Hobby flyers and travellers want to take steady pictures and video from the air with something that lives in a day bag. They need a folding GPS camera quadcopter. It opens by hand without tools, hovers in place, returns by GPS and sends live video to a phone over WiFi. The picture must stay level while the aircraft leans into the wind, and the camera must also look straight down.

Buyers fly from grass, gravel and paths in dry weather, and not every landing is gentle. They carry spare batteries and change them in the field with bare hands. A battery charges from any USB type C lead. The aircraft works with our existing 2.4 GHz handset, which is not part of this job.

The aircraft must stay in the lightest class of the open category. This sets a hard limit on take-off mass, battery included.

| Target or limit | Value |
|---|---|
| Yearly volume | 30,000 |
| Take-off mass, class C0 | under 250 g |
| Folded size, propellers included | within 180 x 130 x 75 mm |
| Hover on one charge | 21 minutes |
| Peak lift | 2 N from each of the four rotors |
| Camera tilt | 15° above the horizon to straight down |
| Picture held level and on heading | 30° of roll and 15° of yaw, each way |
| Hard landing | five times the weight on any one foot, no damage |
| Battery | changed without tools, charged by USB type C |
| Use and charging | dry weather, 0 to 40 °C |

**Design reasoning**

**Large rotors, small bag**

Two limits pull against each other: 21 minutes of hover and a 130 mm wide package. At 249 g each rotor lifts 0.249 x 9.81 / 4 = 0.61 N. Hover power falls as the rotor grows, so I first try the largest rotor that needs no folding. Two side by side in 130 mm can be 65 mm across. Against a 138 mm rotor they need 138 / 65 = 2.1 times the power. If the large rotors take 25 W together, the small ones take 53 W. With 4 W for electronics, 21 minutes then cost 20 Wh. The cells I can get hold 11.8 Wh in 51 g, so 20 Wh is 86 g of cells even when drained flat, with stronger motors on top. The mass limit rules that out.

So the rotors are 138 mm across and the arms fold. A 138 mm disc needs at least 2.5 W of ideal power at 0.61 N, or 10 W for four. My budget of 25 W therefore asks for 40% overall, which is reasonable at this size.

**Two levels of arms**

Each motor sits 91.4 mm from its hinge. Folded, the front arms swing backward and the rear arms forward, both about upright pins and through 117°, so they overlap along the body. With all hinges about 25 mm from the middle, they would collide on one level, and setting one pair a beam's 10 mm further out widens the body. I stack them instead: the front arms' undersides are at 45.4 mm above the ground, the rear ones at 14.8 mm. A folded rear rotor tops out at 35.2 mm, 3.8 mm under the body's shoulders at 39 mm. The front legs swing past the rear arms, so the rear pair folds first.

The blades pivot 5 mm from the shaft and lie back along the arms. Spinning pulls them straight, so they need no lock.

**A hinge that stays tight**

A hinge clamped solid between plastic faces loses its grip once they wear or creep by 0.1 mm. I use an acetal cam on a notched seat, pressed by a coil spring with a rate of 7.1 N/mm. Squeezed from 7.7 to 5.2 mm it gives 18 N, and 0.1 mm of wear costs only 0.7 N. The notches lie 5° past the stops, so the cam keeps driving the arm against its stop, open and folded. The spring's thrust meets the hinge screw's head 2.4 mm inboard of the pin's axis. That tips the arm the way lift does, and the play stays taken up.

The hard landing sizes the pin. Five times the weight is 12 N, and the foot is 95 mm from the hinge: 1,140 N mm. A 3 mm pin held only by its foot would see 1,140 / 2.65 = 430 MPa, too much for soft heading steel. So its knurled foot is pressed 4 mm into the middle body, and the head of its screw sits in a socket of the upper shell with 0.05 mm of play all round. Both ends then share the load.

The arm is a moulded ABS channel, open below, 11.7 mm deep along the beam and 7.9 mm at the root. Thick side walls make up for the low root. At 15 mm from the hinge, plain bending gives about 950 x 4.3 / 260 = 16 MPa, well under ABS's strength of roughly 40 MPa. The hub, with its bores and keyways, doesn't yield to a one-line sum and needs a landing test. A cover closes each channel; on the front arms it carries the leg, which is hollow for a video antenna.

**The camera under the nose**

Levelling the picture by cropping it gives up field of view, and geared servos put their tooth play into the video. I use three direct-drive brushless motors rated at 3 mN m. The moving head weighs about 20 g, so each millimetre off balance costs 0.2 mN m, and balance matters more than motor size.

The camera tilts between two yoke arms, the yoke rolls, and a yaw arm carries both. In ABS the yaw arm would be some 30 times less stiff than in aluminium at the same 1.4 mm, and the head would nod. It is therefore die-cast, the one metal casting on board. Four silicone dampers hang the whole head from the deck. The pitch axis stands 17.7 mm above the ground and the bezel sweeps 16.6 mm, so a level head clears by 1.1 mm in every tilt.

**Power and wires**

The pack could load from below, but the belly is where the video module finds air and the optical sensor sees the ground. So it slides in at the tail, where its cells balance the camera, and two sprung latches hold it. Each latch bends aside by 1.2 mm over a length of about 13.5 mm. At 2 mm thick its ABS would strain by 1.5 x 2 x 1.2 / 13.5² = 2% at every change, which is high, so it is 1 mm thick at the root and strains by 1%. Its pad meets the tray soon after the catch is free, so a hard squeeze bends it little further. Two 1,600 mAh cells in series give 7.4 V. Hover takes 29 W x 0.35 h = 10.2 Wh, 86% of their charge. At full power the pack gives 22 A; the cells allow 24 A in bursts, and four contact blades a pole carry 5.5 A each against a rating of 7 A. The pack holds its own thermistor, and its board is to carry the charger, USB socket and fuse.

The rotor motors are bought 1403 outrunners, good for 8 mN m continuously. Hover at 1.9 A needs about (1.9 - 0.2) x 3.4 = 5.8 mN m. Their leads run through the arm, round the hub and up into a loop at least 26 mm long, of which folding uses 23 mm. The main board's five small plugs have six, five, four, three and two ways, so no lead fits another's socket there. The tail lamps sit on the main board under green windows, so no wire ties down the upper shell.

**Moulds and order of building**

At 30,000 a year the housings, arms and gimbal housings are injection moulded in ABS, the light guides in green PC and the blades in tougher PA6. The upper shell and the middle body have 1.3 mm walls. Screw wells and bosses follow the mould's opening; the middle body needs one slide, for its air slots.

Hinge pins go into the middle body first, then the gimbal, then the finished arms from above, each drawn down by its hinge screw. Boards, nose panel and upper shell follow, then the belly cover with its modules, the hatch, the blades and the battery. For service, four screws from below free the upper shell and expose the boards and hinge screws.

**Against the brief**

The model that follows lacks the stronger rotor motors, the wider camera tilt, the strap for the bag, the boards' circuits, the flight software and the pack's charger, USB socket and fuse. These, and the tests named below, first that of the battery latches, hold up its release.

- Volume: met for the plastic mouldings. Their busiest moulds make 120,000 blades a year each, some 2,000 hours at a minute a shot. Assembly time is still to be worked out.
- Mass: to be tested on the scale. My mass budget comes to 249 g, which is under the limit, but one gram is all I have in hand, so any heavier bought part breaks it. The pack's charger, USB socket and fuse, whose mass is still to be worked out, may break it too.
- Folded size: met at about 160 x 117 x 66 mm with the blades laid in. Nothing on the aircraft locks the blades there, and in a loose bag they can swing out. So a hook-and-loop strap comes in the box, 20 mm wide and 1.5 mm thick. It goes round the middle, where the tips of all eight blades lie, and makes the package 120 x 69 mm there. It is taken off before flight to save mass.
- Hover: to be tested. The energy is there at 29 W, with 14% left.
- Peak lift: missed on paper, and to be tested. 2 N needs 14.9 W of ideal power, and the motor gives 16 mN m x 1,278 rad/s = 20.4 W. That asks 73% of a small rotor. Torque grows with lift: from hover, 5.8 x 2 / 0.61 = 19 mN m, so 16 mN m lifts only about 1.7 N. I need motors that give 19 mN m within the cells' 24 A; if they break the mass limit, the buyer must say whether 1.7 N will do.
- Camera tilt: met with the body level, 20° up to 90° down, but missed in wind. Beyond 20 - 15 = 5° of nose-down lean the lens can't reach 15° above the horizon, and a nose-up lean takes it off straight down. The pitch stops and the room round the camera must allow more travel.
- Roll and yaw: met in the air, 35° and 20° each way. The end stops lie beyond these. On the ground a camera that is both rolled and tilted down can touch, so the flight controller is to level it and turn the lens to the horizon for take-off and landing, which leaves 17.7 - 10.7 = 7 mm under the case for gravel.
- Hard landing: to be tested at the arm's hub, the legs, the pin's sockets and the belly feet.
- Battery: charging by USB type C is missed. The charger must lift the lead's 5 V to the 8.4 V of two full cells and watch each of them. Its circuit, its heat beside the cells and its mass have to be worked out, together with the fuse and a socket that meets the cap's opening. The change needs no tools, but the latches' life and their hold on the pack are to be tested: at 1% strain they are easier on the ABS, but also much softer than at 2 mm. If they crack or let go, the pack can slide out in flight and the aircraft falls.
- 0 to 40 °C, dry: to be tested, with cold cells at 0 °C and the video module's heat at 40 °C. The thermistor is to guard charging once there is a charger; the motors are open and unsealed, which suits dry weather only.
- Opening by hand: met. The cam's 21 N at 2.8 mm, doubled to allow for slope and friction, takes 118 / 91 = 1.3 N at the motor.
- Hovering in place, return by GPS, live video and the handset's link: to be tested in flight. The optical sensor, video module and aerials are in the model. The boards are bare there: their circuits, with the receivers and the other flight sensors, and the flight software are still to be worked out.

design.py (build123d, millimetres) builds the pieces and their assembly, and ends with product, the parts list, where each made piece names the folder of its shop programs. Its other words: bodies: what moves as one, the first standing still; joins: how the copies of a body hold; joints: a tree, each at 0 in the pose drawn; stops: copies that meet at the end of a range; followers: pushed along until they touch; springs: their two ends; cables: drawn only; order: each copy with the way it comes from, and how far; show: about six seconds of the product at work; limbs: a latch, tab or flap that bends as part of its piece; yearly: how many are made in a year; spec: the ratings, loads, sizes and flows of such a product; drives: what moves each axis; tools: tool points with their payload; balances: it walks, flies, swims or balances. Part 1 of 3:

FILE: design.py
"""Folding GPS camera quadcopter, 249 g. The nose points to -y, +x is the aircraft's left."""
import math
from functools import cache

from build123d import *


def pairs(x, ys):
    """Places at +x and -x for each y."""
    return [(side * x, y) for y in ys for side in (1, -1)]


WALL = 1.3
DRAFT = 0.7
GAP = 0.2

# Body heights
BELLY_Z, HULL_Z, LUG_FLOOR_Z, REAR_SEAM_Z = 3.5, 9.8, 14.6, 23
SHOULDER_Z, LIP_Z, NOSE_Z, SEAM_Z, BROW_Z, POCKET_Z = 39, 40.5, 43.5, 45.2, 54.7, 53.7
BAY_Z = 43  # roof of the battery and gimbal bays
FLANK_Y = (-11.5, 21.7)  # the band under the seam is cored out between these
DECK_Z = BAY_Z + WALL

# Body in plan: left half, nose to tail, as corners (x, y, radius)
HEAD = [(10, -87.4, 40), (27.5, -80.6, 5), (32, -25, 1), (20, -11.4)]
NOSE_LEAN, BROW_LEAN = 8, 42
WAIST = [(23.4, -20), (21.8, 54.6, 2.5), (10, 56.8, 60)]
LIP_END_Y, LIP_PROUD, POCKET_Y, NOSE_HALF = -69.5, 0.7, -46.4, 25.9
SEAM_BREAK_Y, LUG_Y, LATCH_Y, LATCH_TOP_Z = -13, 22, 48.4, 39.5
HULL_HALF, HULL_LEAN, HULL_FRONT_Y, CREASE_Z = 20.2, 3.6, -28.5, 33
ARCH = [(-32.5, 5), (-34.5, 25, 16), (-53, 34.5, 16), (-72, SHOULDER_Z)]
UPPER_LUG = [(19, 18.8), (32.6, 30.3, 1.6), (32.6, 47.2, 1.6), (19, 48.3)]
LOWER_LUG = [(19, 19), (32.4, 30.5, 1.6), (32.4, 50.5, 1.6), (19, 51.6)]
LUG_TOP_Z, LUG_SLOPE = 31.2, 24

# Crown: two sweeps that meet in the crease across the hatch, as (y of the apex, z of the apex, radius along, radius across)
CROWNS = [(-1.6, 64.6, 470, 134), (-27, 63.9, 1850, 150)]
# Facets along the head and the waist, as y and the corners (x, z) from the side up to the crown
HEAD_FACETS = [(-90, (26.9, 52.8), (25.7, 54.5), (21, 55.3)), (-52, (29.8, 55), (28.7, 57.6), (24.6, 59.6)), (-18, (32.4, 55.3), (31.5, 58.7), (30.1, 60.8))]
WAIST_FACETS = [(-22, (23, 58.5), (19.4, 62.6)), (60, (21.2, 59.2), (18.6, 61))]

# Hatch and light guides
HATCH_SIZE, HATCH_Y, HATCH_R, HATCH_SEAT_Z = (26, 35), -17, 3.6, 61.2
STRIP_W, STRIP_END_Y, STRIP_FOOT_Z, STRIP_PROUD, STRIP_SUNK = 3, -39.3, 47.7, 0.6, 0.9
TAIL_LIGHT = [(14.3, 38.6, 0.6), (19.8, 33.4, 1.2), (19.4, 58), (14.3, 58)]
TAIL_LIGHT_Z, TAIL_LIGHT_PROUD = 59.2, 0.3
SLOT_W = 1.2
GRILLE = [(3.4, 47.7), (5.7, 47.7), (8, 47.7), (10.3, 49.5)]  # x and foot of each upright slot
GRILLE_TOP_Z = 53.5
SMILE = [(12, 45.6, 1.2), (15.4, 52.9, 3), (23, 52.8)]
WHISKER = [(16.3, 49.4), (23, 50)]

# Arms: along x from the hinge, the beam standing off toward +y
FRONT_HINGE, FRONT_SWEEP, FRONT_ARM_Z = (24.3, -31.7), -26.5, SEAM_Z + GAP
REAR_HINGE, REAR_SWEEP, REAR_ARM_Z = (25, 33.2), 25.5, LUG_FLOOR_Z + GAP
ROOT_AT, ROOT_R, ROOT_H, BEAM_H = (0.6, 1.9), 8.3, 7.9, 11.7
MOTOR_AT, SEAT_R = (91, 8.4), 10.2
ARM_PLAN = [(*ROOT_AT, ROOT_R), (14.5, -8.7, -9), (81.6, -1, -3), (*MOTOR_AT, SEAT_R), (78.7, 13.6, -3)]  # arcs (x, y, radius), hollow ones negative
ROOT_RAMP, ROOT_RAMP_LEAN = [(-15, -15), (29, -15), (15, 2.5), (22.5, 17.5), (-15, 17.5)], 48
SEAT_RAMP_X, SEAT_RAMP_LEAN = 80, 36
ROOT_SLIT, ROOT_SLIT_ANGLES = (0.6, 0.6, 2.5), (-76, -61)  # width, depth, height
LEG_FACE, LEG_TOP, LEG_FOOT, FOOT_H = 9.3, (10.8, 6, 6.6), (6.8, 5.4, 3.6), 1.6  # front face from the shaft; width in front, behind, and depth

# Rotors
BELL_D, BELL_TOP_Z, BELL_FOOT_Z = 17.6, 15.1, 8.1
PIVOT_R, BOSS_D, BOSS_H = 5, 6.2, 5.2
# Blade sections at even steps: leading and trailing edge across, their heights over the bell, thickness
BLADE_START, BLADE_L = 1.5, 64
BLADE = [(2.4, -2.4, 3.9, 3.3, 1.7), (4.8, -5.6, 4.6, 1.5, 1.5), (6.7, -8.8, 4.9, 0, 1.3), (6.8, -10.3, 4.7, -0.7, 1.3), (6.4, -10.8, 4.3, -0.8, 1.2), (5.9, -10.7, 3.9, -0.6, 1.2),
         (5.4, -10.1, 3.4, -0.3, 1.1), (4.8, -9, 2.9, 0.1, 1.1), (4.2, -7.5, 2.5, 0.5, 1.1), (3.5, -5.5, 2.1, 0.9, 1), (2.7, -2.7, 1.7, 1.3, 1)]
BLADE_EDGE, BLADE_CAMBER = 0.6, 0.05
ROTOR_POSE = {"front left": (67, 55, 239), "front right": (140, 143, 324), "rear left": (150, 142, 337), "rear right": (82, 59, 240)}

# Gimbal and camera
PITCH_Y, PITCH_Z, CAMERA_TILT = -73.2, 17.7, 19
YAW_Y = -55
CAMERA_FRONT = [(0, 24, 21.4), (6, 23.8, 20.5), (12, 23.4, 18.6)]  # from the pitch axis, width, height
CAMERA_BACK = [(0, 24, 21.4), (3.6, 23.8, 20), (7, 23.5, 16.2), (9.8, 23.1, 10)]
CAMERA_R, FACE_Y, LENS_X = 3.4, 14.3, -3
DRUM_D, DRUM_X, DRUM_W, DRUM_BOSS_D, DRUM_BOSS_H = 16, 12.5, 5.5, 6, 1.3
YOKE_H, YOKE_W, BRIDGE_Y, BRIDGE_DEPTH = 12.4, 4.6, -57.5, 8.4

# ---- What the covers hide

# Thread-forming screws 1.7 and 1.4: pilot, clearance hole, room for the head, boss
PILOT, CLEAR, WELL, BOSS = 1.3, 1.9, 3.8, 3.8
FINE_PILOT, FINE_CLEAR, FINE_WELL, FINE_BOSS = 1.1, 1.6, 3.2, 3.2
M16_CLEAR = 1.8  # ISO 273 for M1.6

# Shell screws
HEAD_SCREW, HEAD_SCREW_Z = (25.6, -55), SEAM_Z - 1.2
LUG_SCREW, LUG_SCREW_Z = (23, 45.9), LUG_FLOOR_Z - 1.2
BELLY_SCREWS, BELLY_SCREW_Z, BELLY_BOSS_Z = [*pairs(17.8, [-21]), *pairs(14.4, [49.2])], HULL_Z - 1.2, 15.6

# Hatch springs: half length, thickness, foot, top, and the barbs' length and height
HATCH_SPRING, HATCH_BARB = (13.5, 1.1, 57.7, 60.4), (2.5, 0.65)
HATCH_SPRING_X = HATCH_SIZE[0] / 2 - 1.8

# Fold hinge: a steel pin, fast in the middle body and held at its head by the upper shell
FOLD = 117
PIN_D, PIN_FOOT, PIN_HEAD, PIN_THREAD, PIN_TAPPED, PIN_DRILLED = 3, (3.6, 4), (6, 1.4), 4, 4.6, 5.4
END_PLAY, RUNNING, SOCKET_PLAY, SOCKET_D = 0.1, 0.15, 0.1, 9
HUB_D, HUB_ROOF, SPRING_SEAT_Z = 9.4, 1.4, 7.3
CAM_D, CAM_H, CAM_EAR, CAM_LIFT, CAM_LOBE = 7.1, 2, (1.9, 8.8), 0.6, (2.2, 0.6)
SPRING_D, SPRING_WIRE, SPRING_FREE = 5.8, 0.7, 7.7
CAM_OVER, CAM_Z = 5, 0.22 - END_PLAY  # the notches lie 5 deg past the stops, so the cam stays on their flanks and holds the arm tight
SPRING_L = SPRING_SEAT_Z - CAM_H - CAM_Z
TRUNNION, THRUST_PAD = (8.4, 2.2), (-3, -1.8, 2.6, 0.2)  # the pad's ends along the arm, its width and height
PIN_TOP_Z = ROOT_H + TRUNNION[1] + THRUST_PAD[3] + 0.01
# The spring's 18 N meet the screw's head at the pad, 2.4 inboard of the pin. Their 43 N mm outweigh the arm's 14 and tip it as lift does,
# so it lies against the pin, inboard at the cam and outboard at the trunnion, at any thrust. The bores stand off centre by their play, which levels it.
TAKEN_UP = RUNNING / 2 - 0.01
WIRE_EXIT = (-5.3, 3.1)
OPEN_STOP_V = 10.3
FRONT_FORK, REAR_FORK, WIRE = (19.3, -19.4, 51.8), (18.8, 22.7, 26.7), 0.8  # the foot of each slot that grips a motor's leads

# Arms inside
ARM_WALL, COVER_T, COVER_START, SEAT_BORE, SEAT_FLOOR_Z = 1, 1.1, 11, 18.1, 4.4
ROOT_CHANNEL, ROOT_TAPER, ROOT_RIBS, DUCT = (2.6, 7.4), (22, 32), (9.5, 14, 18.5), (5.6, 2.7)
COVER_SCREW, COVER_CUP_Z, SEAT_T, MOTOR_WELL = (37, 4.7), 2.4, 1.5, (3.5, 1.4)
LEG_HOLLOW, PAD, PAD_STEM = 33, (5, 2.6), (3.4, 1.3, 2.8)
ANTENNA = (1.5, 24)

# Motor 1403, from its mounting face below the bell
MOTOR_BASE, MOTOR_PCD, MOTOR_CLOCK, MOTOR_SHAFT, MOTOR_BEARING = (12.4, 2.2), 9, 30 + FRONT_SWEEP, 1.5, (4, 2)
STATOR_D, STATOR_Z, STATOR_H, STATOR_TEETH, MAGNETS, BELL_PLATE = 14, 3.7, 3, 9, 12, 2.8
MOTOR_H = BELL_TOP_Z - SEAT_FLOOR_Z
BLADE_PIN, BLADE_HEAD, BLADE_THREAD, RUN_OUT, THREAD_BLANK = 3, (4.2, 1), 2.5, 0.4, 1.74  # the tips stay 0.65 over the coils

# Battery 79 x 45 x 33 and its bay but for its end and latches
PACK_HALF, PACK_FRONT_Y, PACK_END_Y, PACK_Z, PACK_TOP_Z = 15.4, -21.2, 55.2, 17.5, 42.85
CAP_HALF, CAP_H, CAP_Y, CAP_R, CAP_POCKET = 18, 33, 57.8, 120, 12.8
HOOD_Y, HOOD_HALF, LID_T = 38.9, 13.3, 1
CELL, CELL_END = (27, 57, 9), 44.6  # the cells lie at the tail, where they balance the camera
TAB_X, TAB, TAB_SLOT = 9.2, (4, 0.2), (4.8, 1)
CELL_Z = [PACK_Z + 1 + (k + 0.5) * CELL[2] for k in (0, 1)]
TAB_SLOT_Z = [z + (TAB_SLOT[1] - TAB[1]) / 2 - 0.03 for z in CELL_Z]  # each tab lies on the foot of its slot
LATCH_ROOT_Y, LATCH_X, LATCH_T, LATCH_Z, LATCH_PAD_Z, LATCH_TRAVEL = 32, 18.9, (1, 0.9), 31, 24, 7  # outer face; thickness at the root and at the pad
CATCH_X, CATCH_Y, BARB_X, PAD_X, PAD_RIBS = 19.1, 47.1, 20.3, 22.5, 5
BAY_HALF, BAY_END_Y, RAIL_X, OVERTRAVEL = 15.7, 29, 14.2, 0.3  # the pack meets its stop ribs first, this far past the catches
GUIDE_X, GUIDE_Y, GUIDE_RAMP = (HOOD_HALF + 0.2, HOOD_HALF + 0.2 + WALL), (41.5, 54.4), (6.2, 3.6)
BAY_PAD, BAY_PAD_AT, PAD_LAND = (6, 8, 3), (10.9, 37.6), (-23.2, 33)  # two foam pads, squeezed by a quarter, hold the pack against its catches with 6 N; their lands' face and foot
PACK_BOARD_Y, PACK_BOARD_Z, PACK_BOARD_TOP_Z, SLOT_RIB = 47.8, PACK_Z + 1.05, 49.3, 1
PACK_BOARD = [(13.7, PACK_BOARD_Z, 1), (13.7, 41.4, 0.6), (12, 41.4, 0.6), (12, PACK_BOARD_TOP_Z, 1)]
PACK_BOARD_BACK, THERMISTOR_AT, THERMISTOR_HOLES, THERMISTOR_PITCH = PACK_BOARD_Y + 0.8, (9.2, 36), (11.8, 27.8), 1.8
USB_Z, BUTTON_Z, BUTTON_D, GAUGE_Z, GAUGE_X = 24, 37.5, 8.6, 30, (-3, 3)
SWITCH_H, SWITCH_TRAVEL, BUTTON_PLAY = 2.5, 0.25, 0.3
BUTTON_FOOT_Y = PACK_BOARD_BACK + SWITCH_H + BUTTON_PLAY
BUTTON_FLANGE = CAP_Y - 1.15 - BUTTON_FOOT_Y
# Blade battery connector, 2.5 mm pitch, four blades to each pole; its guide posts enter 1.6 before the blades
CONTACTS, CONTACT_PITCH, CONTACT_BLADE, CONTACT_POST, CONTACT_POST_X = 8, 2.5, (0.5, 1.8, 7), (1.2, 1.8, 8.6), 10.5
CONTACT_HALF, CONTACT_H, SOCKET_L = 11.9, 2.9, 7.7

# Boards: outline, underside, thickness and screws
MAIN_BOARD, MAIN_Z, MAIN_T, MAIN_SCREWS = (-19, 19, -12, 38), 46.3, 0.8, pairs(11.5, [-9, 26])
GPS_BOARD, GPS_Z, GPS_SCREWS, GPS_PATCH, SHIELD_Z = (-13, 13, -44, -14), 51, pairs(10, [-41, -17]), (18, 2), 46.6
DRIVER_BOARD, DRIVER_Z, DRIVER_SCREWS = (-21, 21, -71, -47), 47.1, pairs(18, [-58.5])
LAMP_BOARD, LAMP_LED_X, NOSE_LAMP = (-2.8, 7, -7, 7), 5, (0, -75.5, 48)
TAIL_LAMP = (17, 35.8)  # on the main board, under the window of each tail light
THIN_BOARD, BOARD_R, LAMP_LEADS_Y, PATCH_FEED, SHIELD_T = 0.8, 1.5, -4.8, 1.5, 0.05
CONTACT_Z, CONTACT_LEGS_Y = MAIN_Z - CONTACT_H / 2, MAIN_BOARD[3] - 4
# Where the leads meet the boards
PHASE_X, PHASE_Y, PHASE_PITCH, GPS_PLUG_Y = 17, (-2, 19), 3.25, -27
MAIN_PLUGS = {"GPS": (0, -8.6), "gimbal": (15.5, 8.5), "video": (-15.5, 8.5), "flow": (-9.8, 8.5), "lamp": (9.8, 8.5)}
MAIN_WAYS = {"GPS": 6, "gimbal": 5, "video": 4, "flow": 3, "lamp": 2}  # JST SH; each lead has its own count, so none mates with another's supply
AERIAL_HOLE, PLUG_WAY = (-4.4, 24.6), (8.4, 3)  # a window of this size passes a seven-way plug
DRIVER_PLUGS = {"yaw": (11.6, -50.3), "roll": (0, -50.3), "pitch": (-11.6, -50.3), "main": (15.8, -67.6), "camera": (-15.6, -67.6)}
VIDEO_BOARD, VIDEO_SCREWS, FLOW_Y, FLOW_SCREWS, MODULE_Z = (-13, 13, -23, 11), [(10.5, -20.5), (-10.5, 8.5)], 21, pairs(7, [21]), 8.4
BELLY_FEET = [*[(at, 0) for at in pairs(10, [41])], *[(at, 90) for at in pairs(10.5, [-14.5])]]  # place and turn; the front pair keeps the folded aircraft off its camera
HULL_VENTS, HULL_VENT_Z = (1.7, 5.1, 8.5, 11.9), (13, 21)

# Gimbal inside
PLATE_Z, PLATE_T, DAMPERS, DAMPER_HOLE, DAMPER_WAIST = PITCH_Z + 19, 1.2, pairs(14.3, [-66, -44]), 3, 1.6
DAMPER_TAIL, DAMPER_THROAT = (1.5, 0.3, 10), 2.2  # the tail: across, what is left when it is snipped, and as moulded
YAW_TAB, YAW_GAP, PITCH_PEG = (3, 2.9), 37, (1.3, 5.4, 6.6, 13.9)  # end stops: yaw 25 deg each way, pitch 25 up and 95 down
IDLER_BEARING, IDLER_BORE, IDLER_RIBS = (6, 10, 2.5), 3.6, (-45, -191, -255, -320)
GIMBAL_MOTOR, STATOR_HOLES, ROTOR_HOLES = (13, 5.4), 3.5, 2.8
PITCH_MOTOR, PITCH_SHAFT, PITCH_FLAT = (12.6, 4.4), 3, 1.1
YAW_PAD_W, YAW_ARM_T, DISH = 11.6, 1.4, (9.6, 2.7)
YAW_PAD_Z = PLATE_Z - GIMBAL_MOTOR[1]
ROLL_Y = BRIDGE_Y + DISH[1] + 1.3
BRIDGE_WALL, YOKE_SCREWS = 1.05, pairs(14.5, [3.3, -3.3])
CASE_SCREWS, SENSOR_Y = [(8, 5.2), (-8, -5.2)], 3.5
HOOD, HOOD_STEPS, LENS_D = (14.2, 13.8), 5, 8.2

# ---------------------------------------------------------------- sketch and solid helpers

ALONG_X = Plane.YZ  # sketch in (y, z), depth x
ALONG_Y = Plane.XZ  # sketch in (x, z), depth -y
UPWARD, DOWNWARD, FORWARD, BACKWARD, LEFT, RIGHT = (0, 0, 1), (0, 0, -1), (0, -1, 0), (0, 1, 0), (1, 0, 0), (-1, 0, 0)


def slope(degrees):
    return math.tan(math.radians(degrees))


def polar(radius, degrees):
    return radius * math.cos(math.radians(degrees)), radius * math.sin(math.radians(degrees))


def pointing(at, way):
    """The place of a screw whose head bears at this point and whose tip points this way."""
    return Plane(at, z_dir=-Vector(way)).location


def whole(half):
    """A symmetric outline from its +x half."""
    return [*half, *[(-p[0], *p[1:]) for p in reversed(half)]]


def both(*shapes):
    """The shapes and their mirror images on the other side."""
    return [*shapes, *[s.mirror(Plane.YZ) for s in shapes]]


def oblong(width, height, radius=0, at=(0, 0)):
    return [(at[0] + i * width / 2, at[1] + j * height / 2, radius) for i, j in ((1, -1), (1, 1), (-1, 1), (-1, -1))]


def span(x0, x1, y0, y1, radius=0):
    return oblong(x1 - x0, y1 - y0, radius, ((x0 + x1) / 2, (y0 + y1) / 2))


def inset(corners, by):
    """The outline moved inward, by one distance or by one for each side."""
    by = by if isinstance(by, list) else [by] * len(corners)
    spots = [Vector(p[0], p[1]) for p in corners]
    hand = math.copysign(1, sum(a.cross(b).Z for a, b in zip(spots, spots[1:] + spots[:1])))
    moved = []
    for i, spot in enumerate(spots):
        u, v = (spot - spots[i - 1]).normalized(), (spots[(i + 1) % len(spots)] - spot).normalized()
        turn = u.cross(v).Z * hand
        spot = spot + (v * by[i - 1] - u * by[i]) / turn
        radius = corners[i][2] if len(corners[i]) > 2 else 0
        moved.append((spot.X, spot.Y, radius and max(radius - math.copysign(1, turn) * min(by[i - 1], by[i], key=abs), 0.25)))
    return moved


def outline(corners, depth=0, on=Plane.XY):
    """A closed wire through the corners, each rounded by its radius."""
    spots, bends = [Vector(p[0], p[1], depth) for p in corners], []
    for i, spot in enumerate(spots):
        radius = corners[i][2] if len(corners[i]) > 2 else 0
        u, v = (spots[i - 1] - spot).normalized(), (spots[(i + 1) % len(spots)] - spot).normalized()
        half = math.radians(u.get_angle(v)) / 2
        reach = radius / math.tan(half)
        bends.append([on.from_local_coords(p) for p in (spot + u * reach, spot + (u + v).normalized() * (radius / math.sin(half) - radius), spot + v * reach)])
    edges = []
    for bend, following in zip(bends, bends[1:] + bends[:1]):
        if (bend[0] - bend[2]).length > 1e-6:
            edges.append(Edge.make_three_point_arc(*bend))
        edges.append(Edge.make_line(bend[2], following[0]))
    return Wire(edges)


def belt(arcs, depth=0.0, z=0.0):
    """A closed wire of tangents and arcs round circles (x, y, radius), anticlockwise, moved inward by depth."""
    arcs, runs = [(Vector(x, y, z), r - depth) for x, y, r in arcs], []
    for (a, ra), (b, rb) in zip(arcs, arcs[1:] + arcs[:1]):
        way = (b - a).normalized().rotate(Axis.Z, -math.degrees(math.asin((rb - ra) / (b - a).length)))
        out = Vector(way.Y, -way.X)
        runs.append((a + out * ra, b + out * rb, way))
    edges = []
    for (start, end, way), following in zip(runs, runs[1:] + runs[:1]):
        edges += [Edge.make_line(start, end), Edge.make_tangent_arc(end, way, following[0])]
    return Wire(edges)


def sketch(corners, depth=0, on=Plane.XY):
    return Face(outline(corners, depth, on))


def block(corners, start, end, draft=DRAFT, on=Plane.XY):
    """The outline at start, drawn to end with its sides leaning in by the draft."""
    if not draft:
        return Solid.extrude(sketch(corners, start, on), on.z_dir * (end - start))
    return Solid.make_loft([outline(corners, start, on), outline(inset(corners, abs(end - start) * slope(draft)), end, on)], ruled=True)


def brick(x0, x1, y0, y1, z0, z1):
    return Solid.make_box(x1 - x0, y1 - y0, z1 - z0, Plane((x0, y0, z0)))


def post(at, diameter, start, end, draft=DRAFT, on=Plane.XY):
    """A round boss or core pin that has its diameter at start and tapers toward end."""
    base = Plane(on.from_local_coords((at[0], at[1], start)), x_dir=on.x_dir, z_dir=on.z_dir * math.copysign(1, end - start))
    length = abs(end - start)
    if not draft:
        return Solid.make_cylinder(diameter / 2, length, base)
    return Solid.make_cone(diameter / 2, diameter / 2 - length * slope(draft), length, base)


def band(line, width):
    """The outline of a round-ended slot along a bent line."""
    spots = [Vector(p[0], p[1]) for p in line]
    first, last = (spots[0] - spots[1]).normalized(), (spots[-1] - spots[-2]).normalized()
    spots[0], spots[-1] = spots[0] + first * width / 2, spots[-1] + last * width / 2
    sides = []
    for hand in (1, -1):
        side = []
        for i, spot in enumerate(spots):
            u = (spot - spots[i - 1]).normalized() if i else -first
            v = (spots[i + 1] - spot).normalized() if i < len(spots) - 1 else last
            normal = Vector(-(u + v).Y, (u + v).X) / (1 + u.dot(v)) * hand * width / 2
            radius = line[i][2] - math.copysign(width / 2, u.cross(v).Z * hand) if 0 < i < len(spots) - 1 else 0.47 * width
            side.append(((spot + normal).X, (spot + normal).Y, radius))
        sides += side[::hand]
    return sides


# ---------------------------------------------------------------- the skin: each body at a depth under its surface


def crown_z(y):
    """Height of the crown on the centre line."""
    return min(z - along + math.sqrt(along**2 - (y - apex) ** 2) for apex, z, along, _ in CROWNS)


@cache
def crown(depth=0.0):
    sweeps = []
    for apex, z, along, across in CROWNS:
        top, drop = z - depth, across - depth - math.sqrt((across - depth) ** 2 - 45**2)
        ends = [Vector(-45, apex, top - drop), Vector(45, apex, top - drop), Vector(45, apex, 5), Vector(-45, apex, 5)]
        section = Face(Wire([Edge.make_three_point_arc(ends[0], (0, apex, top), ends[1]), *[Edge.make_line(a, b) for a, b in zip(ends[1:], ends[2:] + ends[:1])]]))
        axis, half = Axis((0, apex, z - along), (1, 0, 0)), math.degrees(115 / along)
        sweeps.append(Solid.revolve(section.rotate(axis, -half), 2 * half, axis))
    return sweeps[0] & sweeps[1]


def facet_cutter(stations, depth):
    """What the facets take off the +x side."""
    wires = []
    for y, *corners in stations:
        spots = [Vector(*p) for p in corners]
        low, high = spots[0] + (spots[0] - spots[1]).normalized() * 2, spots[-1] + (spots[-1] - spots[-2]).normalized() * 2.5
        section = [(low.X, low.Y), *[(*p, 2) for p in corners[1:-1]], (high.X, high.Y), (high.X, 72), (42, 72), (42, low.Y)]
        wires.append(outline(inset(section, -1.1 * depth), -y, ALONG_Y))
    return Solid.make_loft(wires, ruled=len(wires) == 2)


def head_plan(z, depth=0.0):
    """The head's outline at a height: the nose leans back more than the sides."""
    side, nose = depth + (z - SEAM_Z) * slope(1), depth + (z - NOSE_Z) * slope(NOSE_LEAN)
    return inset(whole(HEAD), [nose, side, side, side, side, side, nose, nose])


def head_walls(depth=0.0, foot=NOSE_Z - 3, top=66):
    return Solid.make_loft([outline(head_plan(z, depth), z) for z in (foot, top)], ruled=True)


@cache
def head_form(depth=0.0):
    edge = BROW_Z + 1.5
    back = (edge - NOSE_Z) * slope(NOSE_LEAN) - (edge - 38) * slope(BROW_LEAN) + depth * 1.3
    brow = block(inset(whole([HEAD[0], (62.5, -67), (62.5, 30)]), back), 38, 68, BROW_LEAN)
    return (head_walls(depth) & brow).cut(*both(facet_cutter(HEAD_FACETS, depth)))


@cache
def waist_form(depth=0.0):
    return block(inset(whole(WAIST), depth - 3 * slope(DRAFT)), REAR_SEAM_Z - 3, 66).cut(*both(facet_cutter(WAIST_FACETS, depth)))


@cache
def lug_form(depth=0.0):
    with BuildPart() as lug:
        add(block(inset(UPPER_LUG, [depth, depth, depth, 0]), REAR_SEAM_Z - 3, 36, 1))
        split(bisect_by=Plane((22.5, 0, LUG_TOP_Z), z_dir=(slope(LUG_SLOPE), 0, 1)).offset(-depth), keep=Keep.BOTTOM)
        if depth < 0.8:
            fillet(lug.faces().sort_by(Axis.Z)[-1].edges().sort_by(Axis.X)[1:], 1.1 - depth)
    return lug.part


@cache
def upper_form(depth=0.0):
    return (head_form(depth).fuse(waist_form(depth)) & crown(depth)).fuse(*both(lug_form(depth)))


def below_seam(lift=0.0):
    """All that lies under the seam between the upper shell and the middle body."""
    line = [(-130, NOSE_Z), (LIP_END_Y, NOSE_Z), (LIP_END_Y + 0.1, SEAM_Z), (SEAM_BREAK_Y, SEAM_Z), (LUG_Y, REAR_SEAM_Z), (110, REAR_SEAM_Z)]
    return block([*[(y, z + lift) for y, z in line], (110, -40), (-130, -40)], -80, 80, 0, ALONG_X)


def hull_plan(z, depth=0.0):
    half = HULL_HALF + (z - HULL_Z) * slope(HULL_LEAN)
    ends = (z - HULL_Z) * slope(DRAFT)
    front = HULL_FRONT_Y + 0.7 if depth else -76
    return inset(whole([(half, front - ends), (half - 0.3, 54.2 + ends, 2.5), (10, 56.3 + ends, 60)]), depth)


@cache
def hull_form(depth=0.0):
    return Solid.make_loft([outline(hull_plan(z, depth), z) for z in (HULL_Z + depth, SEAM_Z + 1)], ruled=True)


def hull_band(depth=0.0):
    """The band under the seam on the +x side, flush with the upper shell, that steps in to the hull along a crease."""
    face = Plane((22.95, SEAM_BREAK_Y, SEAM_Z), x_dir=(-0.006, 1, 0), z_dir=(1, 0.006, -slope(DRAFT)))
    side = [(-80, CREASE_Z), (-11, CREASE_Z), (LUG_Y + 2, LUG_FLOOR_Z), (LUG_Y + 2, 50), (-80, 50)]
    side = inset([(y - SEAM_BREAK_Y, z - SEAM_Z) for y, z in side], [depth / 3, depth / 3, 0, 0, 0])
    return Solid.make_loft([outline(side, -depth, face), outline(inset(side, [-4, -4, 0, 0, 0]), -3 - depth, face)], ruled=True)


def shoulder_form(depth=0.0):
    return block(inset(whole(HEAD), depth - slope(1.5)), SEAM_Z + 1, SHOULDER_Z + depth, 1.5)


def lip_form():
    lip = block(inset(whole(HEAD), -LIP_PROUD), NOSE_Z, LIP_Z, 2) & brick(-40, 40, -100, LIP_END_Y, 0, 60)
    return lip.cut(block([(-14.5, LIP_Z + 0.7), (14.5, LIP_Z + 0.7), (16, LIP_Z - 1), (-16, LIP_Z - 1)], 60, 100, 0, ALONG_Y))


def arch_cutter():
    return block([*ARCH, (-100, SHOULDER_Z), (-100, 5)], -40, 40, 0, ALONG_X)


def gimbal_bay(depth=0.0):
    """The room for the gimbal, open below; depth moves its walls outward."""
    corners = whole([(11, -83), (21.3, -79), (21.3, -56), (19.3, -33), (17, HULL_FRONT_Y - 0.2)])
    return block(inset(corners, -depth - 0.2), 0, BAY_Z + depth)


@cache
def middle_form():
    hull = hull_form().fuse(*both(hull_band())) & brick(-40, 40, LIP_END_Y, 70, 0, 60)
    shoulders = shoulder_form() & brick(-40, 40, LIP_END_Y, 0, 0, 60)
    tail = block(whole([(22, LUG_Y + 8), *WAIST[1:]]), REAR_SEAM_Z, LUG_FLOOR_Z, 4)
    lugs = both(block(LOWER_LUG, LUG_FLOOR_Z, HULL_Z, 5))
    return hull.cut(arch_cutter()).fuse(shoulders, lip_form(), tail, *lugs) & below_seam()


def belly_plan(depth=0.0):
    return inset(whole([(HULL_HALF - 0.1, HULL_FRONT_Y, 2.5), (HULL_HALF - 0.3, 54.2, 2.5), (10, 56.3, 60)]), depth)


def belly_form(depth=0.0):
    """ below its rim."""
    levels = [(HULL_Z + depth, 0), (7.5 + depth / 3, 0.2), (BELLY_Z + depth, 2.3 - depth / 3)]
    return Solid.make_loft([outline(belly_plan(depth + step), z) for z, step in levels], ruled=True)


def arm_plan(z, depth=0.0):
    return belt(ARM_PLAN, depth + z * slope(1), z)


def arm_ramps(depth=0.0):
    """What steps the beam down to the root and to the motor seat."""
    root = block(inset(ROOT_RAMP, -depth * 0.45), ROOT_H - depth, BEAM_H + 1, -ROOT_RAMP_LEAN)
    seat = block(span(SEAT_RAMP_X - depth * 0.5, 110, -10, 25), ROOT_H - depth, BEAM_H + 1, -SEAT_RAMP_LEAN)
    return [root, seat]


@cache
def arm_form():
    with BuildPart() as arm:
        add(Solid.make_loft([arm_plan(0), arm_plan(BEAM_H)], ruled=True))
        fillet(arm.faces().sort_by(Axis.Z)[-1].edges(), 0.6)
        add(arm_ramps(), mode=Mode.SUBTRACT)
    return arm.part


def leg_plan(z, depth=0.0):
    """The leg's section at z under the arm: a wedge with its broad face forward."""
    t = -z / (FRONT_ARM_Z - FOOT_H)
    front, back, deep = (a + (b - a) * t for a, b in zip(LEG_TOP, LEG_FOOT))
    face = LEG_FACE - 0.6 * t
    return inset([(-front / 2, face, 1.5), (-back / 2, face - deep, 1.5), (back / 2, face - deep, 1.5), (front / 2, face, 1.5)], depth)


LEG_PLANE = Plane(Location((*MOTOR_AT, 0), (0, 0, FRONT_SWEEP)))


def leg_form(top=0.0, foot=FOOT_H - FRONT_ARM_Z, depth=0.0):
    return Solid.make_loft([outline(leg_plan(z, depth), z, LEG_PLANE) for z in (top, foot)], ruled=True)


def blade_line(k, side):
    """Points across one section from the leading edge: side 1 the back, -1 the face, 0 the camber line."""
    lead, trail, z_lead, z_trail, thick = BLADE[k]
    station = BLADE_START + (BLADE_L - BLADE_START) * k / (len(BLADE) - 1)
    points = []
    for t, full in ((0, 0), (0.12, 0.68), (0.35, 1), (0.68, 0.72), (1, 0)):
        z = z_lead + (z_trail - z_lead) * t + 4 * BLADE_CAMBER * (lead - trail) * t * (1 - t) * min(station / 14, 1)
        points.append(Vector(station, lead + (trail - lead) * t, z + side * (BLADE_EDGE + (thick - BLADE_EDGE) * full) / 2))
    return points


BLADE_KNOTS = [0, 0.12, 0.35, 0.68, 1]


@cache
def blade_form():
    """The aerofoil of a blade that turns anticlockwise."""
    wires = []
    for k in range(len(BLADE)):
        back, face = blade_line(k, 1), blade_line(k, -1)
        wires.append(Wire([Edge.make_spline(back, parameters=BLADE_KNOTS), Edge.make_line(back[-1], face[-1]),
                           Edge.make_spline(face[::-1], parameters=[1 - t for t in BLADE_KNOTS[::-1]]), Edge.make_line(face[0], back[0])]))
    return Solid.make_loft(wires)


def camera_form(rows, way, depth=0.0):
    """Half of the camera case about the pitch axis: way 1 the front, -1 the back. The side walls are thicker, for the pivots."""
    closed = [y / rows[-1][0] * 1.2 * depth * (way < 0) for y, _, _ in rows]
    return Solid.make_loft([outline(oblong(w - 3.6 * depth, h - 2 * depth - end, CAMERA_R - depth), way * (y - end), ALONG_Y) for (y, w, h), end in zip(rows, closed)])


def strip_form(depth, half):
    """The head's centre line from the side, at a depth under its surface, as a slab of that half width."""
    foot, brow = HEAD[0][1] + (30 - NOSE_Z) * slope(NOSE_LEAN), (-85.5, 57, 3)
    line = [(foot, 30), brow, (-62, crown_z(-62) + 0.5, 380), (-34, crown_z(-34)), (-34, 30)]
    return block(inset(line, depth), -half, half, 0, ALONG_X)


def nose_slots(width):
    upright = [[(side * x, foot + SLOT_W / 2), (side * x, GRILLE_TOP_Z - SLOT_W / 2)] for x, foot in GRILLE for side in (1, -1)]
    lines = [whole(SMILE[::-1]), WHISKER, [(-x, z) for x, z in WHISKER], *upright]
    return [block(band(line, width), 72, 92, 0, ALONG_Y) for line in lines]


def nose_window(by=0.0):
    """The nose panel's place in plan; its ends stand square to the wall."""
    return inset(whole([(NOSE_HALF + 15 * slope(25), -95), (NOSE_HALF - 6 * slope(25), -74)]), by)


def hatch_plan(by=0.0):
    return inset(oblong(*HATCH_SIZE, HATCH_R, (0, HATCH_Y)), by)


# ---------------------------------------------------------------- where the arms and rotors stand

# Hinge, height, direction of the beam, and hand: 1 for the arms whose rotors turn anticlockwise
ARMS = {"front left": (FRONT_HINGE, FRONT_ARM_Z, FRONT_SWEEP, -1), "front right": ((-FRONT_HINGE[0], FRONT_HINGE[1]), FRONT_ARM_Z, 180 - FRONT_SWEEP, 1),
        "rear left": (REAR_HINGE, REAR_ARM_Z, REAR_SWEEP, 1), "rear right": ((-REAR_HINGE[0], REAR_HINGE[1]), REAR_ARM_Z, 180 - REAR_SWEEP, -1)}


def arm_place(name, fold=0):
    hinge, z, sweep, hand = ARMS[name]
    return Location((*hinge, z), (0, 0, sweep - hand * fold))


def on_arm(name, x, y, z=0.0):
    """A place on an arm, given as on an arm of hand 1."""
    return arm_place(name) * Pos(x, y * ARMS[name][3], z)


def arm_outline(name, corners, fold=0):
    """Corners beside an arm of either hand, in the body's plan."""
    spots = [(arm_place(name, fold) * Pos(x, y * ARMS[name][3])).position for x, y in corners]
    return [(p.X, p.Y) for p in spots]


# ---------------------------------------------------------------- body shells


def shell_openings():
    """Notches in the upper shell's rim: nose window, arm pockets, latch notches and the battery's mouth."""
    nose = block(nose_window(-0.4), 40, BROW_Z) - head_walls(2 * WALL + 0.3, 38)
    pocket = block(span(19, 60, POCKET_Y - 0.6, -14), 30, POCKET_Z)
    latch = block(span(17, 60, LATCH_Y, 80), 15, LATCH_TOP_Z, 0.6)
    mouth = block(span(-CAP_HALF - 0.7, CAP_HALF + 0.7, 50, 80), 15, PACK_Z + CAP_H + 0.3)
    return [nose, mouth, *both(pocket, latch)]


def shell_seats(grow=0.0):
    """The seats of hatch, tail lights and nose strip in the upper shell, grown into the wall."""
    hatch = block(hatch_plan(-grow), HATCH_SEAT_Z - grow, 70, -1)
    light = block(inset(TAIL_LIGHT, -grow), TAIL_LIGHT_Z - grow, 70, -1)
    half = STRIP_W / 2 + 0.05 + grow
    groove = brick(-half, half, -95, STRIP_END_Y + 0.1 + grow, BROW_Z - 1, 70).cut(strip_form(STRIP_SUNK + grow, 5))
    return [hatch, groove, *both(light)]


def socket_bores(hinge, arm_z):
    """Takes the head of a hinge screw behind a lead-in; the step over it keeps the pin in its seat."""
    foot, bore = arm_z + PIN_TOP_Z, PIN_HEAD[0] + SOCKET_PLAY
    return [post(hinge, bore, foot - 1, foot + PIN_HEAD[1] + GAP, 0), post(hinge, bore + 0.8, foot - 0.1, foot + 0.5, 45), post(hinge, bore - 2, foot, foot + 4, 1) & upper_form(WALL + 0.1)]


def pack_guides():
    """Two fins hold the entering pack under the contacts, and then centre its hood."""
    (length, rise), mouth = GUIDE_RAMP, GUIDE_Y[1] + 1
    fin = block(span(*GUIDE_X, *GUIDE_Y), BAY_Z, 66, -0.55) & upper_form(WALL / 2)
    return both(fin - block([(GUIDE_Y[1] - length - 1, BAY_Z - rise / length), (mouth, BAY_Z - 1), (mouth, BAY_Z + rise + rise / length)], 0, 20, 0, ALONG_X))


@cache
def make_upper_shell():
    with BuildPart() as fittings:
        add(block(hatch_plan(-WALL), HATCH_SEAT_Z - WALL, 68, -1))
        add(both(block(inset(TAIL_LIGHT, -WALL), TAIL_LIGHT_Z - WALL, 68, -1)))
        add(brick(-2.8, 2.8, -95, STRIP_END_Y + 1.4, BROW_Z, 68).cut(strip_form(STRIP_SUNK + WALL, 5)))
        # sockets for the hinge pins, the front ones tied to the side and the hatch's frame; catches for the battery, bosses for the shell screws
        (x, y), front, rear = FRONT_HINGE, FRONT_ARM_Z + PIN_TOP_Z, REAR_ARM_Z + PIN_TOP_Z
        add(both(post(FRONT_HINGE, SOCKET_D, front, 66, -DRAFT), post(REAR_HINGE, SOCKET_D, rear, 66, -0.55)))
        add(both(block(span(x + 2, 34, y - 2, y + 2.6), front + 0.1, 66, -DRAFT), block(span(HATCH_SIZE[0] / 2 + 0.3, x - 3, y - 0.7, y + 0.7), front + 2, 66, -DRAFT)))
        add(both(block(span(CATCH_X, 22.5, CATCH_Y, LATCH_Y + 0.3), LATCH_Z - 2, 60, -0.55)))
        add(both(block(span(HEAD_SCREW[0] - BOSS / 2, 33, HEAD_SCREW[1] - BOSS / 2, HEAD_SCREW[1] + BOSS / 2, 1.7), SEAM_Z, 66, -DRAFT)))
        add(both(post(LUG_SCREW, BOSS, REAR_SEAM_Z, 31.5, -DRAFT)))
        add(upper_form(WALL / 2), mode=Mode.INTERSECT)
    with BuildPart() as shell:
        add(upper_form())
        add(upper_form(WALL), mode=Mode.SUBTRACT)
        add(below_seam(), mode=Mode.SUBTRACT)
        add(fittings.part)
        add(shell_openings(), mode=Mode.SUBTRACT)
        add(pack_guides())
        add(shell_seats(), mode=Mode.SUBTRACT)
        for bore in both(*socket_bores(FRONT_HINGE, FRONT_ARM_Z), *socket_bores(REAR_HINGE, REAR_ARM_Z)):
            add(bore, mode=Mode.SUBTRACT)
        # openings in the seats, for the hatch's springs and the lamps' light
        add(block(hatch_plan(1.7), HATCH_SEAT_Z - 2, 70, 0), mode=Mode.SUBTRACT)
        extrude([sketch(span(x - 1.3, x + 1.3, 37.8, 45.8, 1), TAIL_LIGHT_Z - 1.5) for x in (TAIL_LAMP[0], -TAIL_LAMP[0])], 3, dir=(0, 0, 1), mode=Mode.SUBTRACT)
        extrude([sketch(oblong(1.6, 10, 0.7, (0, y)), 52) for y in (-76, -62, -48)], 14, dir=(0, 0, 1), mode=Mode.SUBTRACT)
        add(both(post(HEAD_SCREW, PILOT, SEAM_Z, SEAM_Z + 7, 0), post(LUG_SCREW, PILOT, REAR_SEAM_Z, REAR_SEAM_Z + 5.5, 0)), mode=Mode.SUBTRACT)
    return shell.part


def battery_bay(depth=0.0, end=BAY_END_Y + 2):
    return block(inset(span(-BAY_HALF, BAY_HALF, HULL_FRONT_Y + WALL, end), [-depth, 0, -depth, -depth]), HULL_Z - 1, BAY_Z + depth)


def cam_lobes(grow=0.0, reach=CAM_D / 2 - 0.1):
    """Two ridges across the hinge, under z = 0; the seat has the same as notches."""
    base, tip = (w / 2 + grow for w in CAM_LOBE)
    section = [(-base, 0), (-tip, -CAM_LIFT - grow), (tip, -CAM_LIFT - grow), (base, 0), (base, 0.3), (-base, 0.3)]
    return [block(section, side * (2.1 - 20 * grow), side * (reach + 4 * grow), 0, ALONG_X) for side in (1, -1)]


def middle_rooms(depth=WALL):
    """What the middle body has open from above, outside its two bays."""
    troughs = shoulder_form(depth) & block(span(-40, 40, LIP_END_Y + 1.3 * depth, 0), 30, 50, -DRAFT)
    lugs = block(inset(LOWER_LUG, [depth, depth, depth, -2]), LUG_FLOOR_Z + 0.5, HULL_Z + depth, 5) & rear_pocket(HULL_Z)
    flank = hull_band(depth) & block(span(0, 40, FLANK_Y[0] + depth, FLANK_Y[1] - depth), HULL_Z, 48, -DRAFT)
    return hull_form(depth).fuse(troughs, *both(lugs, flank)).cut(gimbal_bay(depth))


def hull_vents():
    return [block(band([(side * x, HULL_VENT_Z[0] + 0.9), (side * x, HULL_VENT_Z[1] - 0.9)], 1.8), -HULL_FRONT_Y + 2, -HULL_FRONT_Y - 1.6, 0, ALONG_Y)
            for x in HULL_VENTS for side in (1, -1)]


def rear_pocket(floor=LUG_FLOOR_Z):
    return block(inset(span(17.6, 40, 24, 44), (LUG_FLOOR_Z - floor) * slope(1)), floor, 30, -1)


def pack_mouth():
    return block(span(-CAP_HALF - 0.4, CAP_HALF + 0.4, 50, 70), PACK_Z - 0.3, 30, -1)

def fork(slot, thick, prong, free_from):
    """A rib from the battery bay to the hull that backs a folded arm's stop; its slot pinches the motor's leads."""
    x, y, z = slot
    top = z + 3 * WIRE + 0.9
    rib = block(span(BAY_HALF + 0.7, x + prong, y - thick / 2, y + thick / 2), top, HULL_Z + 0.5, -0.55) & hull_form(WALL / 2).fuse(brick(0, 30, -30, 30, free_from, 60))
    half = WIRE / 2 - 0.02
    return rib - block([(x - half, z), (x + half, z), (x + half, top - 0.6), (x + 0.8, top + 0.1), (x - 0.8, top + 0.1), (x - half, top - 0.6)], -y - 3, -y + 3, 0, ALONG_Y)


def bay_window():
    """Lightens the bay and airs the main board from below."""
    return block(span(-BAY_HALF - WALL - 0.3, BAY_HALF + WALL + 0.3, -5.5, 21), PACK_Z + 1.5, DECK_Z + 1, -DRAFT)


def bay_lead_in():
    """Chamfers the ends of the bay's walls."""
    return block(whole([(BAY_HALF - 0.6, BAY_END_Y - 3), (BAY_HALF + 0.9, BAY_END_Y + 1)]), HULL_Z - 1, BAY_Z)


@cache
def make_middle_body():
    with BuildPart() as body:
        add(middle_form())
        add(block(inset(whole(HEAD), 2 * WALL + 0.4), DECK_Z, BAY_Z - 1, 0) & brick(-22, 22, -100, HULL_FRONT_Y, 0, 60))
        add(middle_rooms(), mode=Mode.SUBTRACT)
        add(brick(-22.2, 22.2, LIP_END_Y - 1, HULL_FRONT_Y + 3, DECK_Z, 50) - shoulder_rim(), mode=Mode.SUBTRACT)
        add([*both(rear_pocket()), pack_mouth()], mode=Mode.SUBTRACT)
        add(battery_bay(WALL, BAY_END_Y) & brick(-30, 30, HULL_FRONT_Y + 0.3, 60, HULL_Z + 0.3, 60))
        # hinge seats, and the stops that the arms meet when open and when folded
        add(both(post(FRONT_HINGE, HUB_D + 0.2, FRONT_ARM_Z - END_PLAY, SHOULDER_Z + 0.5, -1), post(REAR_HINGE, HUB_D + 0.2, REAR_ARM_Z - END_PLAY, HULL_Z + 0.5, -1)))
        front_open = [*arm_outline("front left", [(3.2, OPEN_STOP_V), (9.9, OPEN_STOP_V)]), (28, HEAD_SCREW[1] + 2.3), (21.9, HEAD_SCREW[1] + 2.3)]
        front_folded = arm_outline("front left", [(13.4, 0.2), (15.2, 0.2), (15.2, -2.4), (10.4, -2.4), (10.4, -1.4)], FOLD)
        rear_folded = arm_outline("rear left", [(10.3, -0.85), (12.2, -3.2), (12.2, -4.8), (8.8, -4.8), (8.8, -2.2)], FOLD)
        rear_open = [*arm_outline("rear left", [(-0.4, OPEN_STOP_V), (12.3, OPEN_STOP_V)]), (31.7, 49), (22, 51.3), (20.2, 51.3)]
        add(both(block(inset(front_open, -0.05), SHOULDER_Z + 0.5, SEAM_Z + 7.5, 0.6) - block(inset(front_open, 1.4), 60, SHOULDER_Z + WALL, 0.6),
                 block(inset(front_folded, -0.1), SHOULDER_Z + 0.5, SEAM_Z + 6, 0.6),
                 block(inset(rear_folded, -0.05), HULL_Z + 0.5, REAR_SEAM_Z, 0.6), block(inset(rear_open, -0.03), HULL_Z + 0.5, REAR_SEAM_Z, 0.6)))
        add(both(block(span(19.6, 22.1, 48, 51.6), LUG_FLOOR_Z - 0.3, REAR_SEAM_Z, 0.6)))
        add(both(fork(FRONT_FORK, 1.4, 2.5, SHOULDER_Z + 0.5), fork(REAR_FORK, 2.2, 2, LUG_FLOOR_Z - 1)))
        # towers for the shell and belly screws, rails for the battery, posts for the boards
        add(both(block(span(21.6, 29, HEAD_SCREW[1] - 3, HEAD_SCREW[1] + 3), SHOULDER_Z + 0.5, SEAM_Z), post(LUG_SCREW, WELL + 2, LUG_FLOOR_Z, HULL_Z + 0.5, -1) & block(LOWER_LUG, 30, 0, 0.6)))
        add([post(at, BOSS, BELLY_BOSS_Z, HULL_Z + 0.5, -DRAFT) for at in BELLY_SCREWS])
        add(both(block(oblong(WALL, 23.5, at=(10, 43.9)), PACK_Z - 0.1, HULL_Z + 0.5, -DRAFT)))
        posts = [*[(at, MAIN_Z) for at in MAIN_SCREWS], *[(at, GPS_Z) for at in GPS_SCREWS], *[(at, DRIVER_Z) for at in DRIVER_SCREWS], (NOSE_LAMP, NOSE_LAMP[2])]
        add([post(at, FINE_BOSS, top, BAY_Z + 0.5, -DRAFT) for at, top in posts])
        add([post(at, FINE_BOSS + 1.2, SHIELD_Z, BAY_Z + 0.5, -1) for at in GPS_SCREWS])
        add([gimbal_bay(), battery_bay(), bay_window()], mode=Mode.SUBTRACT)
        add(bay_lead_in(), mode=Mode.SUBTRACT)
        add(both(block(oblong(WALL + 0.3, 6, at=(6.8, PACK_FRONT_Y - OVERTRAVEL - 3.05)), HULL_VENT_Z[1] + 2, BAY_Z + 0.5, -0.6)))
        add(both(block(span(7, BAY_HALF + 0.5, PAD_LAND[0] - WALL, PAD_LAND[0]), PAD_LAND[1], BAY_Z + 0.5, -0.6)))
        add(block(oblong(5, 1.6, at=(0, HEAD[0][1] + 1.4)), LIP_Z + 1, LIP_Z - 1.2, 2))
        # holes
        add(hull_vents(), mode=Mode.SUBTRACT)
        for name in ARMS:
            with Locations(arm_place(name) * Pos(0, 0, -END_PLAY)):
                add(post((0, 0), PIN_FOOT[0] - 0.05, 1, -PIN_FOOT[1], 0), mode=Mode.SUBTRACT)
                add([lobe.rotate(Axis.Z, turn) for lobe in cam_lobes(0.03) for turn in (CAM_OVER * ARMS[name][3], -(FOLD + CAM_OVER) * ARMS[name][3])], mode=Mode.SUBTRACT)
        for at, seat in ((HEAD_SCREW, HEAD_SCREW_Z), (LUG_SCREW, LUG_SCREW_Z)):
            add(both(post(at, WELL, seat, seat - 6, -1), post(at, CLEAR, seat - 1, seat + 10, -0.6)), mode=Mode.SUBTRACT)
        add([post(at, PILOT, HULL_Z - 1, BELLY_BOSS_Z - 0.9, 0) for at in BELLY_SCREWS], mode=Mode.SUBTRACT)
        add([post(at, FINE_PILOT, top + 1, top - 4.5 if top > BAY_Z + 6 else BAY_Z - 0.1, 0) for at, top in posts], mode=Mode.SUBTRACT)
        # damper holes, cable ways that pass the plugs, and windows that air the boards
        with BuildSketch(Plane.XY.offset(BAY_Z - 0.5)):
            with Locations(DAMPERS):
                Circle(DAMPER_HOLE / 2)
            with Locations((0, -36), (0, -24.6)):
                RectangleRounded(10.4, 4, 1.2)
            with Locations((0, YAW_Y - 2)):
                RectangleRounded(19, 20, 3)
            with Locations((0, -14)):
                RectangleRounded(14, 11, 3)
            with Locations(pairs(10.5, [-75])):
                RectangleRounded(13, 7, 3)
        extrude(amount=WALL + 1, mode=Mode.SUBTRACT)
    return body.part


def shoulder_rim():
    """The shoulders' outer walls, which rise above the deck."""
    return brick(-40, 40, -100, 0, 30, 60).cut(shoulder_form(WALL), brick(-21, 21, -100, 0, 30, 60))


def pad_socket():
    return block(oblong(*PAD_STEM[:2], 0.4), -1, PAD_STEM[2], 0)


def belly_wells(grow=0.0):
    """Room for the screw heads; the front ones are open to the side."""
    (x, y), rear = BELLY_SCREWS[0], BELLY_SCREWS[2]
    scallop = block(span(x - WELL / 2 - grow, 30, y - WELL / 2 - grow, y + WELL / 2 + grow, WELL / 2 + grow - 0.1), BELLY_SCREW_Z + grow, 0, -1)
    return both(scallop, post(rear, WELL + 2 * grow, BELLY_SCREW_Z + grow, 0, -1))


@cache
def make_belly_cover():
    """ but for its rim."""
    floor = BELLY_Z + 1
    with BuildPart() as cover:
        add(belly_form())
        add(belly_form(1).cut(*belly_wells(1.2)), mode=Mode.SUBTRACT)
        # the battery's rails dip in the middle, to save weight
        dip = block([(-11, PACK_Z), (-1, HULL_Z - 3), (13, HULL_Z - 3), (21, PACK_Z)], 0, 20, 0, ALONG_X)
        add(both(block(span(RAIL_X - 0.6, RAIL_X + 0.6, -17.5, BAY_END_Y), PACK_Z - 0.1, floor - 0.5, -0.6) - dip))
        add([post(at, FINE_BOSS, MODULE_Z, floor - 0.5, -DRAFT) for at in VIDEO_SCREWS + FLOW_SCREWS])
        with Locations([Location(*foot) for foot in BELLY_FEET]):
            add(block(oblong(PAD[0] + 1, PAD[1] + 1, 1), FOOT_H, floor + 0.9, -2))
        add(belly_wells(), mode=Mode.SUBTRACT)
        add([post(at, CLEAR, 0, HULL_Z + 1, 0) for at in BELLY_SCREWS], mode=Mode.SUBTRACT)
        add([post(at, FINE_PILOT, MODULE_Z + 1, floor, 0) for at in VIDEO_SCREWS + FLOW_SCREWS], mode=Mode.SUBTRACT)
        with Locations([Location((*at, FOOT_H), turn) for at, turn in BELLY_FEET]):
            add(pad_socket(), mode=Mode.SUBTRACT)
        # air slots under the video module, and the flow sensor's window
        with BuildSketch(Plane.XY.offset(BELLY_Z - 0.5)):
            with Locations((0, -6)):
                with GridLocations(3.4, 9.5, 5, 3):
                    SlotOverall(7.5, 1.6, rotation=90)
            with Locations((0, FLOW_Y)):
                Circle(3.2)
        extrude(amount=2, mode=Mode.SUBTRACT)
    return cover.part


def hatch_springs():
    """A beam along each side on a middle post; the barbs at its ends ramp under the shell's ledge and out again."""
    (half, thick, foot, top), (length, barb), x, seat = HATCH_SPRING, HATCH_BARB, HATCH_SPRING_X, HATCH_SEAT_Z + 0.02
    ledge, back = HATCH_SEAT_Z - WALL + 0.05, x - thick
    beam = block([(back - 0.1, 62.9), (back, foot), (x, foot), (x, seat), (x + 0.8, seat), (x + 0.8, 62.9)], -HATCH_Y - half, -HATCH_Y + half, 0, ALONG_Y)
    slits = [brick(0, x, *sorted((HATCH_Y + way * 2, HATCH_Y + way * 20)), top, seat) for way in (1, -1)]
    hook = [(x, foot), (x + barb, ledge - 1.05), (x + barb, ledge - 0.7), (x, ledge)]
    return both(beam.cut(*slits).fuse(*[block(hook, -HATCH_Y + way * half, -HATCH_Y + way * (half - length), 0, ALONG_Y) for way in (1, -1)]))


@cache
def make_hatch():
    with BuildPart() as hatch:
        extrude(sketch(hatch_plan(0.2), HATCH_SEAT_Z + 0.02), 4, taper=1)
        add(crown(), mode=Mode.INTERSECT)
        add(block(inset(hatch_plan(), [1.3, 2.3, 1.3, 1.3]), 55, 70, 0) & crown(WALL), mode=Mode.SUBTRACT)
        for spring in hatch_springs():
            add(spring)
        # pry slot
        with Locations((0, HATCH_Y + HATCH_SIZE[1] / 2, 65)):
            Box(10, 2 * 1.1, 2 * 2.1, mode=Mode.SUBTRACT)
    return hatch.part


@cache
def make_nose_panel():
    with BuildPart() as panel:
        add(head_walls())
        add(head_walls(WALL), mode=Mode.SUBTRACT)
        add(block(nose_window(), NOSE_Z + 0.02, BROW_Z - 0.1, 0), mode=Mode.INTERSECT)
        add(nose_slots(SLOT_W), mode=Mode.SUBTRACT)
        add(brick(-STRIP_W / 2 - 0.1, STRIP_W / 2 + 0.1, -95, -72, STRIP_FOOT_Z - 0.1, 60), mode=Mode.SUBTRACT)
    return panel.part


@cache
def make_nose_lens():
    """A green backing whose ribs fill the panel's slots."""
    with BuildPart() as lens:
        add(head_walls(0.4))
        add(head_walls(2 * WALL + 0.1), mode=Mode.SUBTRACT)
        add(block(nose_window(0.3), NOSE_Z + 0.02, BROW_Z - 0.4, 0), mode=Mode.INTERSECT)
        add(head_walls(WALL + 0.05).fuse(*nose_slots(SLOT_W - 0.2)), mode=Mode.INTERSECT)
    return lens.part


@cache
def make_nose_strip():
    with BuildPart() as strip:
        add(strip_form(-STRIP_PROUD, STRIP_W / 2))
        add(strip_form(STRIP_SUNK - 0.04, STRIP_W), mode=Mode.SUBTRACT)
        add(brick(-5, 5, -95, STRIP_END_Y, STRIP_FOOT_Z, 70), mode=Mode.INTERSECT)
    return strip.part


@cache
def make_left_tail_light():
    with BuildPart() as light:
        add(block(inset(TAIL_LIGHT, 0.1), TAIL_LIGHT_Z + 0.03, 65, 1))
        add(waist_form(-TAIL_LIGHT_PROUD), mode=Mode.INTERSECT)
        add(crown(-TAIL_LIGHT_PROUD), mode=Mode.INTERSECT)
    return light.part


@cache
def make_right_tail_light():
    with BuildPart() as light:
        add(make_left_tail_light())
        mirror(about=Plane.YZ, mode=Mode.REPLACE)
    return light.part


# ---------------------------------------------------------------- arms, hinges and rotors


def mirrored(piece):
    """The same moulding of the other hand."""
    with BuildPart() as other:
        add(piece)
        mirror(about=Plane.XZ, mode=Mode.REPLACE)
    return other.part


def motor_holes(centre=(0, 0)):
    return [(centre[0] + MOTOR_PCD / 2 * math.cos(a), centre[1] + MOTOR_PCD / 2 * math.sin(a)) for a in (math.radians(MOTOR_CLOCK + 120 * k) for k in range(3))]


def arm_room(depth=ARM_WALL):
    """The channel, open below; under the motor it ends at the seat's floor."""
    channel = Solid.make_loft([arm_plan(-1, depth), arm_plan(BEAM_H - depth, depth)], ruled=True)
    seat = post(MOTOR_AT, SEAT_BORE + 2 * depth + 0.3, SEAT_FLOOR_Z - SEAT_T * depth, BEAM_H, -1)
    return channel.cut(*arm_ramps(depth), seat)


def lead_notch():
    """Lets the motor's leads out of the seat into the channel."""
    return block(span(MOTOR_AT[0] - 11.5, MOTOR_AT[0] - 6.8, MOTOR_AT[1] - 2.8, MOTOR_AT[1] + 0.8), 2, ROOT_H - 1.3, 1)


def root_walls():
    """The two thick walls in plan, which run out into the beam's."""
    (inner, outer), (start, end) = ROOT_CHANNEL, ROOT_TAPER
    return [[(-8, -0.5), (-8, -9), (end, -9), (end, 0.4), (start, inner), (COVER_START, inner), (5.5, -0.5)], [(-1, outer), (start, outer), (end, 9.6), (end, 12), (-1, 12)]]


def root_slits():
    """Two short slits in the foot of the root."""
    slit = brick(ROOT_R - ROOT_SLIT[1], ROOT_R + 1, -ROOT_SLIT[0] / 2, ROOT_SLIT[0] / 2, -1, ROOT_SLIT[2])
    return [Location(ROOT_AT, angle) * slit for angle in ROOT_SLIT_ANGLES]


def motor_wells():
    """Room for the heads of the motor's screws, and for the driver beside the leg."""
    return [post(at, MOTOR_WELL[0], MOTOR_WELL[1], -20, -0.6) for at in motor_holes(MOTOR_AT)]
